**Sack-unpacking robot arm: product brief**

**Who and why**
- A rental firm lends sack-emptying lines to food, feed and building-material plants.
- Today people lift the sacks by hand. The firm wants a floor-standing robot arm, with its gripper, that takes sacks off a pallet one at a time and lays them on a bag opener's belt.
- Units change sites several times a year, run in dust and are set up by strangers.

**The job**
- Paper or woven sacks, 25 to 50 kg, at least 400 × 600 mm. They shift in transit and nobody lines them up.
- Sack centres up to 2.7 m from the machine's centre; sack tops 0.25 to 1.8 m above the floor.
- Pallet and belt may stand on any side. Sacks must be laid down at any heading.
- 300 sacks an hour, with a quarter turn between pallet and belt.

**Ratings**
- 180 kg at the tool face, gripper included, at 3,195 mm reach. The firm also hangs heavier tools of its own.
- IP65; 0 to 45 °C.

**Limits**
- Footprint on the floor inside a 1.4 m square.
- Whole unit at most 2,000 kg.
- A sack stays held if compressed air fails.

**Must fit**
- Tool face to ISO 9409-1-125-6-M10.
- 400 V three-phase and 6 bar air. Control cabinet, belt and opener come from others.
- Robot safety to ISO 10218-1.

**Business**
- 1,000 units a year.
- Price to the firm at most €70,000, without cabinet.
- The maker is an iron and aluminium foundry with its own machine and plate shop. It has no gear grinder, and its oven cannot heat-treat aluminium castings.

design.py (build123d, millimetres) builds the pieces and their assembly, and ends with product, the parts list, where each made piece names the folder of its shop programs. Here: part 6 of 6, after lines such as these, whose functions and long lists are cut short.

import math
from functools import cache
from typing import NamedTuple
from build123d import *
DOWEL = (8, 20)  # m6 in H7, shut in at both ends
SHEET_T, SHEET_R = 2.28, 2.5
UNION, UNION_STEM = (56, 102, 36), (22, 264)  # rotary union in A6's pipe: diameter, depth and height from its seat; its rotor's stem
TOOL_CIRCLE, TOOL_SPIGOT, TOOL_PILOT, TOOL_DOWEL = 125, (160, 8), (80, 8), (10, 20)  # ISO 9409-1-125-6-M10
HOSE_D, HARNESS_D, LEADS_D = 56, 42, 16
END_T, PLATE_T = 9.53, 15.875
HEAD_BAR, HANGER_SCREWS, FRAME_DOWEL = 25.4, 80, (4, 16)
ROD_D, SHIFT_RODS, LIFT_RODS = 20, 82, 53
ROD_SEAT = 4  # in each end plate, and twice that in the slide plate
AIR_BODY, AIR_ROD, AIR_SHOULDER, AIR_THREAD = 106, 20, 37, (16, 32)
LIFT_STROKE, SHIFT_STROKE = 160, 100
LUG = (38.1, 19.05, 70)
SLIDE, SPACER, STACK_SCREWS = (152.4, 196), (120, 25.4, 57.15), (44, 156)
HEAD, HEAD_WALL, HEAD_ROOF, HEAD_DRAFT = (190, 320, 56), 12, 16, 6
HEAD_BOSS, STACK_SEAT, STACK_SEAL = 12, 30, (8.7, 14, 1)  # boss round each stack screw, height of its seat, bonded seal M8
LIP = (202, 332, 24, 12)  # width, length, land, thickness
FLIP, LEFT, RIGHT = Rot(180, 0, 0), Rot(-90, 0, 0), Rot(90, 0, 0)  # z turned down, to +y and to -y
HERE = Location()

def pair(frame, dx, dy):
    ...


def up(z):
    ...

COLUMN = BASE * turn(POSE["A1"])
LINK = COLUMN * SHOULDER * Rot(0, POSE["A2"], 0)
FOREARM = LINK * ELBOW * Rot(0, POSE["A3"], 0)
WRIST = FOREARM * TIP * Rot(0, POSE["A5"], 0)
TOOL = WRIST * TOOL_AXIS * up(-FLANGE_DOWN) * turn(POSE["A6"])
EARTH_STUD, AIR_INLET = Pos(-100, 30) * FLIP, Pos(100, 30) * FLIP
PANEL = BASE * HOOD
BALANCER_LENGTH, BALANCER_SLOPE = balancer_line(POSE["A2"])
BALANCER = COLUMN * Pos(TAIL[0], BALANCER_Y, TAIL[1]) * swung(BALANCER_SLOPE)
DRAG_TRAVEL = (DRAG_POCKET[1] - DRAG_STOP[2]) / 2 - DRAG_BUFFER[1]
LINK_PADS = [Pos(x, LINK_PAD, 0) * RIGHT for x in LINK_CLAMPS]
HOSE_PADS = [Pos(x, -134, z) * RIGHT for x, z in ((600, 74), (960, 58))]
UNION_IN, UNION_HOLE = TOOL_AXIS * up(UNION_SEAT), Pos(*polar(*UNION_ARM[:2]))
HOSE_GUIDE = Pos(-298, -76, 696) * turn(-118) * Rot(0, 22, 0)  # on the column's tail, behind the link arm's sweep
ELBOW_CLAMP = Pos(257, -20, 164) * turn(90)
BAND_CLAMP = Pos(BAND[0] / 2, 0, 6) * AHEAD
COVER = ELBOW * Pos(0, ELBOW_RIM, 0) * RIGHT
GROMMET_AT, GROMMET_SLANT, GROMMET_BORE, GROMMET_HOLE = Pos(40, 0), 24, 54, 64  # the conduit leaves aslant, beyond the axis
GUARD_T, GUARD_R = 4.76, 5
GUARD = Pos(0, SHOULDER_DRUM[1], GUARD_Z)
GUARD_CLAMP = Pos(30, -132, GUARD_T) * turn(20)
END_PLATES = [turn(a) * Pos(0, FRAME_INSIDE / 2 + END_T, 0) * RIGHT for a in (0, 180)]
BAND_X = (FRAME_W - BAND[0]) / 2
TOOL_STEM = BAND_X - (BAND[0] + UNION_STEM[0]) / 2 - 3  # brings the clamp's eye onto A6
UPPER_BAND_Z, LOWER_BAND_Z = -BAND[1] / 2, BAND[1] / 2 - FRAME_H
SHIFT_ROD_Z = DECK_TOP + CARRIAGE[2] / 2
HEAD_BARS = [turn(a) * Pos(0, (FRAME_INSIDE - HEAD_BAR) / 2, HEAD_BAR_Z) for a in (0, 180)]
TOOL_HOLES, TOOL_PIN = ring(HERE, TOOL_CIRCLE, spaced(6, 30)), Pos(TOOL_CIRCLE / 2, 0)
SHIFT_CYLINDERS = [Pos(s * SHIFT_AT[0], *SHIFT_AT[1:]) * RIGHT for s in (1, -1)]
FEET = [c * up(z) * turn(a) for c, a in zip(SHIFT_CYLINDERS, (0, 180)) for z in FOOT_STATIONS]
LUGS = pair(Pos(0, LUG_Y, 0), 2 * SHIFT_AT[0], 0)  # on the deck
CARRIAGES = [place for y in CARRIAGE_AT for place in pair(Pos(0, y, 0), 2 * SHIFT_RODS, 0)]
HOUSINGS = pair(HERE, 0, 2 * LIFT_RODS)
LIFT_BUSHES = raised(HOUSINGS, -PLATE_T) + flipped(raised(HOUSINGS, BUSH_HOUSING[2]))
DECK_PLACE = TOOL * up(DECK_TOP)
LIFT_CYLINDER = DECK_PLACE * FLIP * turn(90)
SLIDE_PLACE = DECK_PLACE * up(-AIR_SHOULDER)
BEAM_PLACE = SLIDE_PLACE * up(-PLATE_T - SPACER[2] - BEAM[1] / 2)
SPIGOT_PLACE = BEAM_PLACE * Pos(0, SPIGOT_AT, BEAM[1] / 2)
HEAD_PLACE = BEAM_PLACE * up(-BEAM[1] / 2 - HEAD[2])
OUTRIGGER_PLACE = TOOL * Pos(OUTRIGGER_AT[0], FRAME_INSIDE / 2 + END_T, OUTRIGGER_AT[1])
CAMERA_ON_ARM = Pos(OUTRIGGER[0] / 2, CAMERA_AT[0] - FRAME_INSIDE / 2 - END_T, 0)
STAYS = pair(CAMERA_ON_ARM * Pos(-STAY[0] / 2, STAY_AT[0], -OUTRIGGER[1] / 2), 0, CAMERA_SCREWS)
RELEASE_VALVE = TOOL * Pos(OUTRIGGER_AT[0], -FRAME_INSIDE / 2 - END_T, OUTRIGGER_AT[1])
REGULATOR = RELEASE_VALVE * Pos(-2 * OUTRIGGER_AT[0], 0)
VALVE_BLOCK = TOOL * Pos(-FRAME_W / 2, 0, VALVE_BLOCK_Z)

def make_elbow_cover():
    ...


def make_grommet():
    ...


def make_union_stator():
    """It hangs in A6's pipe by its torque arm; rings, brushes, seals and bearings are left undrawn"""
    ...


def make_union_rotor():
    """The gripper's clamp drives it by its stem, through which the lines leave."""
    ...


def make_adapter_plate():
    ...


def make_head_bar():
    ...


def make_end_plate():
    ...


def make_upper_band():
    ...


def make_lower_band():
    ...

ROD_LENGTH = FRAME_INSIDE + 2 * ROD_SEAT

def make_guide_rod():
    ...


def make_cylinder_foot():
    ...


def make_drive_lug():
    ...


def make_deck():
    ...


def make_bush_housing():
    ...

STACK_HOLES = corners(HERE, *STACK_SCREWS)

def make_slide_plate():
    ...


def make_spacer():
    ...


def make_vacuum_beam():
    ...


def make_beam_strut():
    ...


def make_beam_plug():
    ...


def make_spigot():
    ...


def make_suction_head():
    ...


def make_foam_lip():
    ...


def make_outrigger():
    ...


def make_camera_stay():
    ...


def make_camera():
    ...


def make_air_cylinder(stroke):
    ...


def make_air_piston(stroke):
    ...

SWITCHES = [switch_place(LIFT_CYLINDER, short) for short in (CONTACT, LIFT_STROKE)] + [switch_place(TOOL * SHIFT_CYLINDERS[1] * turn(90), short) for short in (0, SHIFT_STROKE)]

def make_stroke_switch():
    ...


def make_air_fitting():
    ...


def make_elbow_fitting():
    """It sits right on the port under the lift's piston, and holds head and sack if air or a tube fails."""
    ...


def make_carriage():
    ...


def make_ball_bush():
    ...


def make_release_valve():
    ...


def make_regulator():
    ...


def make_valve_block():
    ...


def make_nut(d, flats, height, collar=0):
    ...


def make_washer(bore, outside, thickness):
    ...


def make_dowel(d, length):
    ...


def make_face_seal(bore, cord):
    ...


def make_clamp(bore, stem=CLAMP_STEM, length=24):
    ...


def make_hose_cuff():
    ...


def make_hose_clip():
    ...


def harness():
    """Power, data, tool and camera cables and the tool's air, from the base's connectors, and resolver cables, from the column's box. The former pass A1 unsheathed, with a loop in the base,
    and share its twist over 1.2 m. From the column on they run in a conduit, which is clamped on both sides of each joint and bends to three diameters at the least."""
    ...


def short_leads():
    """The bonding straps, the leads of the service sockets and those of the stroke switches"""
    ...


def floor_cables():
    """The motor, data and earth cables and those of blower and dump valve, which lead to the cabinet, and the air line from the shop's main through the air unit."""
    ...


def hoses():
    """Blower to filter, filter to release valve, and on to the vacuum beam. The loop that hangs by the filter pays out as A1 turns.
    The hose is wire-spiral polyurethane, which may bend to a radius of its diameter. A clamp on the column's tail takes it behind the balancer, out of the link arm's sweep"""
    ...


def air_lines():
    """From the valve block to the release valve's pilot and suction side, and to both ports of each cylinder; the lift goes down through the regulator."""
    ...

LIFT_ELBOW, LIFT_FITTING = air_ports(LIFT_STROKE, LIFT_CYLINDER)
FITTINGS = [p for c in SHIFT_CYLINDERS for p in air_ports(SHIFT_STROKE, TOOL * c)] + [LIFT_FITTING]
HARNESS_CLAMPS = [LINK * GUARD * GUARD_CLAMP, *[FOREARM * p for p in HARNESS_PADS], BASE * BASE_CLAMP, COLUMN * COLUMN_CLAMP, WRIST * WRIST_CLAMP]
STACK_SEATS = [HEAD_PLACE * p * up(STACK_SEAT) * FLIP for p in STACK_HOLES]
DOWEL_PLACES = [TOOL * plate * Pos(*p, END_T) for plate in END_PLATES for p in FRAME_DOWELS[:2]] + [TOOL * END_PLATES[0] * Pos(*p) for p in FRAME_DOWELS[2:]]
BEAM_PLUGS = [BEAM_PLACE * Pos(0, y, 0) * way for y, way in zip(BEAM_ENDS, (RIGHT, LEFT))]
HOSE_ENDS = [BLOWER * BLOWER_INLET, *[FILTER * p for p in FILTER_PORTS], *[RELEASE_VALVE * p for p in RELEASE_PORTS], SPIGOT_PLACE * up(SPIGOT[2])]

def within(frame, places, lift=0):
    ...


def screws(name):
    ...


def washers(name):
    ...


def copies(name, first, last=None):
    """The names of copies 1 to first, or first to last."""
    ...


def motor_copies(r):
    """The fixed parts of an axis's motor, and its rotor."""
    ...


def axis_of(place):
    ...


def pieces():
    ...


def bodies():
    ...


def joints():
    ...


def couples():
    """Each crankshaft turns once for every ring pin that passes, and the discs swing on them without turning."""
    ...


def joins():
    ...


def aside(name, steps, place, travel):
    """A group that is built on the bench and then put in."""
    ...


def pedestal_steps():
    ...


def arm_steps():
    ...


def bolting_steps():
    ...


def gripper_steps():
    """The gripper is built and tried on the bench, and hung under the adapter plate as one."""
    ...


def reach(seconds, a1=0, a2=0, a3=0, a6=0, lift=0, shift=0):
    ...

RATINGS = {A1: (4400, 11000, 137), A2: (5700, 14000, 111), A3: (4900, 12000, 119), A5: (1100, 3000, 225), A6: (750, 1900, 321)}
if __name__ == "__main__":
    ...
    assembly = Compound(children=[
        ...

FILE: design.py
        LINK * COVER * make_elbow_cover(),  # Elbow cover-1
        LINK * COVER * GROMMET_AT * make_grommet(),  # Grommet-1
        *[place * make_clamp(HOSE_D) for place in within(LINK, LINK_PADS) + within(FOREARM, HOSE_PADS) + [COLUMN * HOSE_GUIDE]],  # Hose clamp
        *[place * make_clamp(HARNESS_D) for place in HARNESS_CLAMPS],  # Harness clamp
        FOREARM * ELBOW_CLAMP * make_clamp(LEADS_D),  # Lead clamp-1
        TOOL * Pos(-BAND_X, 0, UPPER_BAND_Z) * BAND_CLAMP * make_clamp(UNION_STEM[0] - 2, TOOL_STEM),  # Tool clamp-1
        WRIST * UNION_IN * make_union_stator(),  # Union stator-1
        WRIST * UNION_IN * make_union_rotor(),  # Union rotor-1
        LINK * GUARD * GUARD_CLAMP * FLIP * up(GUARD_T) * make_nut(10, 16, 8.4),  # Clamp nut-1
        *[place * make_hose_cuff() for place in HOSE_ENDS],  # Hose cuff
        *[place * make_hose_clip() for place in HOSE_ENDS],  # Hose clip
        TOOL * TOOL_PIN * up(-TOOL_DOWEL[1] / 2) * make_dowel(*TOOL_DOWEL),  # Tool dowel-1
        TOOL * make_adapter_plate(),  # Adapter plate-1
        *[TOOL * place * make_head_bar() for place in HEAD_BARS],  # Head bar
        *[place * make_dowel(*DOWEL) for place in within(TOOL, HEAD_BARS, (HEAD_BAR - DOWEL[1]) / 2)],  # Hanger dowel
        *[place * up(-FRAME_DOWEL[1] / 2) * make_dowel(*FRAME_DOWEL) for place in DOWEL_PLACES],  # Frame dowel
        *[TOOL * place * make_end_plate() for place in END_PLATES],  # End plate
        *[place * make_upper_band() for place in pair(TOOL * up(UPPER_BAND_Z), 2 * BAND_X, 0)],  # Upper band
        *[place * make_lower_band() for place in pair(TOOL * up(LOWER_BAND_Z), 2 * BAND_X, 0)],  # Lower band
        *[place * make_guide_rod() for place in pair(TOOL * Pos(0, ROD_LENGTH / 2, SHIFT_ROD_Z) * RIGHT, 2 * SHIFT_RODS, 0) + within(SLIDE_PLACE, HOUSINGS, -2 * ROD_SEAT)],  # Guide rod
        *[TOOL * place * make_air_cylinder(SHIFT_STROKE) for place in SHIFT_CYLINDERS],  # Side cylinder
        *[TOOL * place * make_air_piston(SHIFT_STROKE) for place in SHIFT_CYLINDERS],  # Side piston
        *[TOOL * place * make_cylinder_foot() for place in FEET],  # Cylinder foot
        DECK_PLACE * make_deck(),  # Deck-1
        *[DECK_PLACE * place * make_drive_lug() for place in LUGS],  # Drive lug
        *[DECK_PLACE * place * make_carriage() for place in CARRIAGES],  # Carriage
        *[DECK_PLACE * place * make_bush_housing() for place in HOUSINGS],  # Bush housing
        *[DECK_PLACE * place * make_ball_bush() for place in LIFT_BUSHES],  # Ball bush
        LIFT_CYLINDER * make_air_cylinder(LIFT_STROKE),  # Lift cylinder-1
        LIFT_CYLINDER * make_air_piston(LIFT_STROKE),  # Lift piston-1
        *[place * make_stroke_switch() for place in SWITCHES],  # Stroke switch
        *[place * make_air_fitting() for place in FITTINGS],  # Air fitting
        LIFT_ELBOW * make_elbow_fitting(),  # Elbow fitting-1
        *[place * make_nut(16, 24, 8) for place in within(TOOL, SHIFT_CYLINDERS, AIR_SHOULDER + LUG[1])],  # Thin nut
        LIFT_CYLINDER * up(AIR_SHOULDER + PLATE_T) * make_nut(16, 24, 8),  # Thin nut-3
        PANEL * AIR_INLET * FLIP * up(SHEET_T) * make_nut(16, 24, 8),  # Thin nut-4
        SLIDE_PLACE * make_slide_plate(),  # Slide plate-1
        *[place * make_spacer() for place in pair(SLIDE_PLACE * up(-PLATE_T), 0, STACK_SCREWS[1])],  # Spacer
        BEAM_PLACE * make_vacuum_beam(),  # Vacuum beam-1
        *[BEAM_PLACE * place * make_beam_strut() for place in STACK_HOLES],  # Beam strut
        *[place * make_beam_plug() for place in BEAM_PLUGS],  # Beam plug
        SPIGOT_PLACE * make_spigot(),  # Spigot-1
        HEAD_PLACE * make_suction_head(),  # Suction head-1
        *[place * make_washer(*STACK_SEAL) for place in STACK_SEATS],  # Stack seal
        HEAD_PLACE * up(HEAD[2] - 1.2) * make_face_seal(52, 3),  # Head O-ring-1
        HEAD_PLACE * up(-LIP[3]) * make_foam_lip(),  # Foam lip-1
        OUTRIGGER_PLACE * make_outrigger(),  # Outrigger-1
        OUTRIGGER_PLACE * CAMERA_ON_ARM * make_camera(),  # Camera-1
        *[OUTRIGGER_PLACE * place * make_camera_stay() for place in STAYS],  # Camera stay
        RELEASE_VALVE * make_release_valve(),  # Release valve-1
        REGULATOR * make_regulator(),  # Regulator-1
        VALVE_BLOCK * make_valve_block(),  # Valve block-1
        *screws("A1 case screw"),  # A1 case screw
        *screws("A1 carrier screw"),  # A1 carrier screw
        *screws("A1 motor screw"),  # A1 motor screw
        *screws("A2 case screw"),  # A2 case screw
        *screws("A2 carrier screw"),  # A2 carrier screw
        *screws("A2 motor screw"),  # A2 motor screw
        *screws("A3 case screw"),  # A3 case screw
        *screws("A3 carrier screw"),  # A3 carrier screw
        *screws("A3 motor screw"),  # A3 motor screw
        *screws("A5 case screw"),  # A5 case screw
        *screws("A5 carrier screw"),  # A5 carrier screw
        *screws("A5 motor screw"),  # A5 motor screw
        *screws("A6 case screw"),  # A6 case screw
        *screws("A6 carrier screw"),  # A6 carrier screw
        *screws("A6 motor screw"),  # A6 motor screw
        *screws("Pinion screw"),  # Pinion screw
        *screws("Blower screw"),  # Blower screw
        *screws("Filter screw"),  # Filter screw
        *screws("Connector box screw"),  # Connector box screw
        *screws("Socket screw"),  # Socket screw
        *screws("Earth screw"),  # Earth screw
        *screws("Bonding screw"),  # Bonding screw
        *screws("Converter box screw"),  # Converter box screw
        *screws("Board screw"),  # Board screw
        *screws("Lid screw"),  # Lid screw
        *screws("Post screw"),  # Post screw
        *screws("Tail pin screw"),  # Tail pin screw
        *screws("Crank pin screw"),  # Crank pin screw
        *screws("Manifold screw"),  # Manifold screw
        *screws("Guard screw"),  # Guard screw
        *screws("Cover screw"),  # Cover screw
        *screws("Union screw"),  # Union screw
        *screws("Air unit screw"),  # Air unit screw
        *screws("Regulator screw"),  # Regulator screw
        *screws("Tool screw"),  # Tool screw
        *screws("Frame screw"),  # Frame screw
        *screws("Band screw"),  # Band screw
        *screws("Bracket screw"),  # Bracket screw
        *screws("Camera screw"),  # Camera screw
        *screws("Upper stay screw"),  # Upper stay screw
        *screws("Lower stay screw"),  # Lower stay screw
        *screws("Valve block screw"),  # Valve block screw
        *screws("Foot screw"),  # Foot screw
        *screws("Side cylinder screw"),  # Side cylinder screw
        *screws("Lift cylinder screw"),  # Lift cylinder screw
        *screws("Carriage screw"),  # Carriage screw
        *screws("Lower bush screw"),  # Lower bush screw
        *screws("Upper bush screw"),  # Upper bush screw
        *screws("Lug screw"),  # Lug screw
        *screws("Rod screw"),  # Rod screw
        *screws("Stack screw"),  # Stack screw
        *screws("Buffer screw"),  # Buffer screw
        *screws("Hanger screw"),  # Hanger screw
        *washers("A5 carrier washer"),  # A5 carrier washer
        *washers("Tool washer"),  # Tool washer
        *washers("Hanger washer"),  # Hanger washer
    ])

    product = {
        "name": "Five-axis palletising robot with sack gripper",
        "yearly": 1000,
        "pieces": pieces(),
        "bodies": bodies(),
        "joins": joins(),
        "joints": joints(),
        "couples": couples(),
        "loops": [{"between": ["balancer rod", "link arm"], "at": list((BALANCER * Pos(BALANCER_LENGTH, 0, 0)).position), "axis": axis_of(COLUMN * LEFT)}],
        "followers": [{"joint": "drag stop", "between": ["Drag stop-1", "Column-1"], "pushed": True}],
        "stops": [
            *[{"joint": name, "at": end, "between": [f"{kind} piston-1", f"{kind} cylinder-1"]} for name, kind, stroke in (("shift", "Side", SHIFT_STROKE), ("lift", "Lift", LIFT_STROKE)) for end in (0, stroke)],
            *[{"joint": "drag stop", "at": s * DRAG_TRAVEL, "between": ["Drag stop-1", buffer]} for s, buffer in zip((-1, 1), copies("Ring buffer", 2))],
        ],
        # The controller ends each axis's range. Behind that, A1, A2, A3 and A5 have buffers, which bear the drives' peak torque at 18, 33, 31 and 22 MPa
        # and stop the arm from manual speed; after a harder blow they are renewed and the axis is inspected. They don't take the 9 kJ of a swing at full speed:
        # the cell must set safety-rated soft limits (ISO 10218-1, 5.12.3), with the stopping distance, ahead of them.
        # Air, bus and Ethernet cross A6 in a rotary union, which turns without end.
        # The suction hose has slack for all of A1 and A2; while it is on, the cell keeps A6 within a half turn and the gripper off the arm.
        # While the vacuum switch reports a sack, A1 takes 4 s for a quarter turn, at 45 degrees a second at most, or the sack could slide off the lip.
        # A2 is helped by the balancer, which no rating includes. Its 1.9 l of nitrogen are charged to 90 bar at 20 C, and 0.1 l of oil is pumped in at its shortest: 95 bar.
        # after a quick move at 205 bar, or 235 from 55 C, which is 78% of the burst disc.
        # That leaves A2 4500 N m at most (5200 at 0 C) with the full 180 kg, of which the gripper is a part, and A3 then holds 4100 N m.
        # Every cylinder port has an exhaust throttle, set to 300 mm/s. The lift goes down on 1 bar (200 N), and its check valve holds it without air; at a stop the shift's valves shut.
        "drives": [
            *[{"joint": r.axis, "by": [motor_copies(r)[0][1], motor_copies(r)[1]], "rated": rated, "peak": peak, "speed": speed, "brake": True} for r, (rated, peak, speed) in RATINGS.items()],
            {"joint": "shift", "by": ["Side cylinder-1", "Side piston-1"], "rated": 1400, "peak": 1980, "speed": 300},  # both side cylinders, of which one is named
            {"joint": "lift", "by": ["Lift cylinder-1", "Lift piston-1"], "rated": 700, "peak": 990, "speed": 300},
        ],
        "tools": [{"on": "Tool flange-1", "at": list(TOOL.position), "payload_kg": 180}],

        # Supply, from the cabinet (400 V three-phase), whose two-channel stop circuit cuts the drives and drops the brakes:
        #   motor socket: five drive outputs, 400 V, 20 A (A1 to A3, 4 x 4 mm2) and 9 A (A5, A6, 4 x 1.5 mm2), 2.5 times that for two seconds,
        #     each with its earth core and a 24 V 1.5 A brake pair; one cable to each motor's power plug
        #   data socket: 24 V 0.5 A and RS-485 to the fused converter board and its two service sockets; it excites and reads each resolver and winding sensor through that motor's second plug;
        #     24 V 1 A and bus to the valve block, which reads the vacuum switch and the four stroke switches; 24 V 2.5 A and Ethernet to the camera; both through the union's slip ring
        #   air unit: 24 V 0.2 A on two channels of the stop circuit to its dump valve, which vents the robot's air at a stop
        #   air inlet: 6 bar from the air unit through the rotary union to the valve block, and from there to the cylinders and the release valve, which keeps the vacuum on without air
        #   earth screw: 16 mm2, and a strap from there to the base; the motors' earth cores bond column, forearm and wrist, and a strap across A2 the link arm
        #   blower: 400 V 15 A, 4 x 2.5 mm2, from its own contactor and motor breaker
        "cables": harness() + short_leads() + floor_cables() + hoses() + air_lines(),
        "order": [*pedestal_steps(), *aside("arm", arm_steps(), HERE, 100), *bolting_steps(), *gripper_steps()],
        "show": [
            reach(1.4, a1=-105, a2=30, a3=-25, a6=-60),  # over the pallet
            reach(1.0, a1=-105, a2=72, a3=-20, a6=-60, lift=LIFT_STROKE),  # down onto a sack
            reach(1.0, a1=-105, a2=25, a3=-20, a6=-60),
            reach(4.7, a2=30, a3=0, a6=60),  # 105 degrees with a sack on
            reach(0.8, a2=55, a3=15, a6=60, lift=LIFT_STROKE / 2, shift=SHIFT_STROKE),  # onto the belt
            reach(1.0),
        ],
        "stands": False,
        "mounted": copies("Foot plate", 4) + copies("Anchor bolt", 12),
        # 1017 kg for the arm, and an estimate of 45 kg for the gripper and 730 kg for the pedestal with its blower
        # IP65 holds for gearboxes, motors, converter box and the sockets with their potted boots; the hollow links hold only jacketed cable.
        # Blower, dump valve, slip ring, valve terminal, switches and camera are bought to it
        "spec": {"grams": 1792000, "volts": 400, "ip": 65, "mates": [["Tool flange-1", "PCD 125"]]},
    }
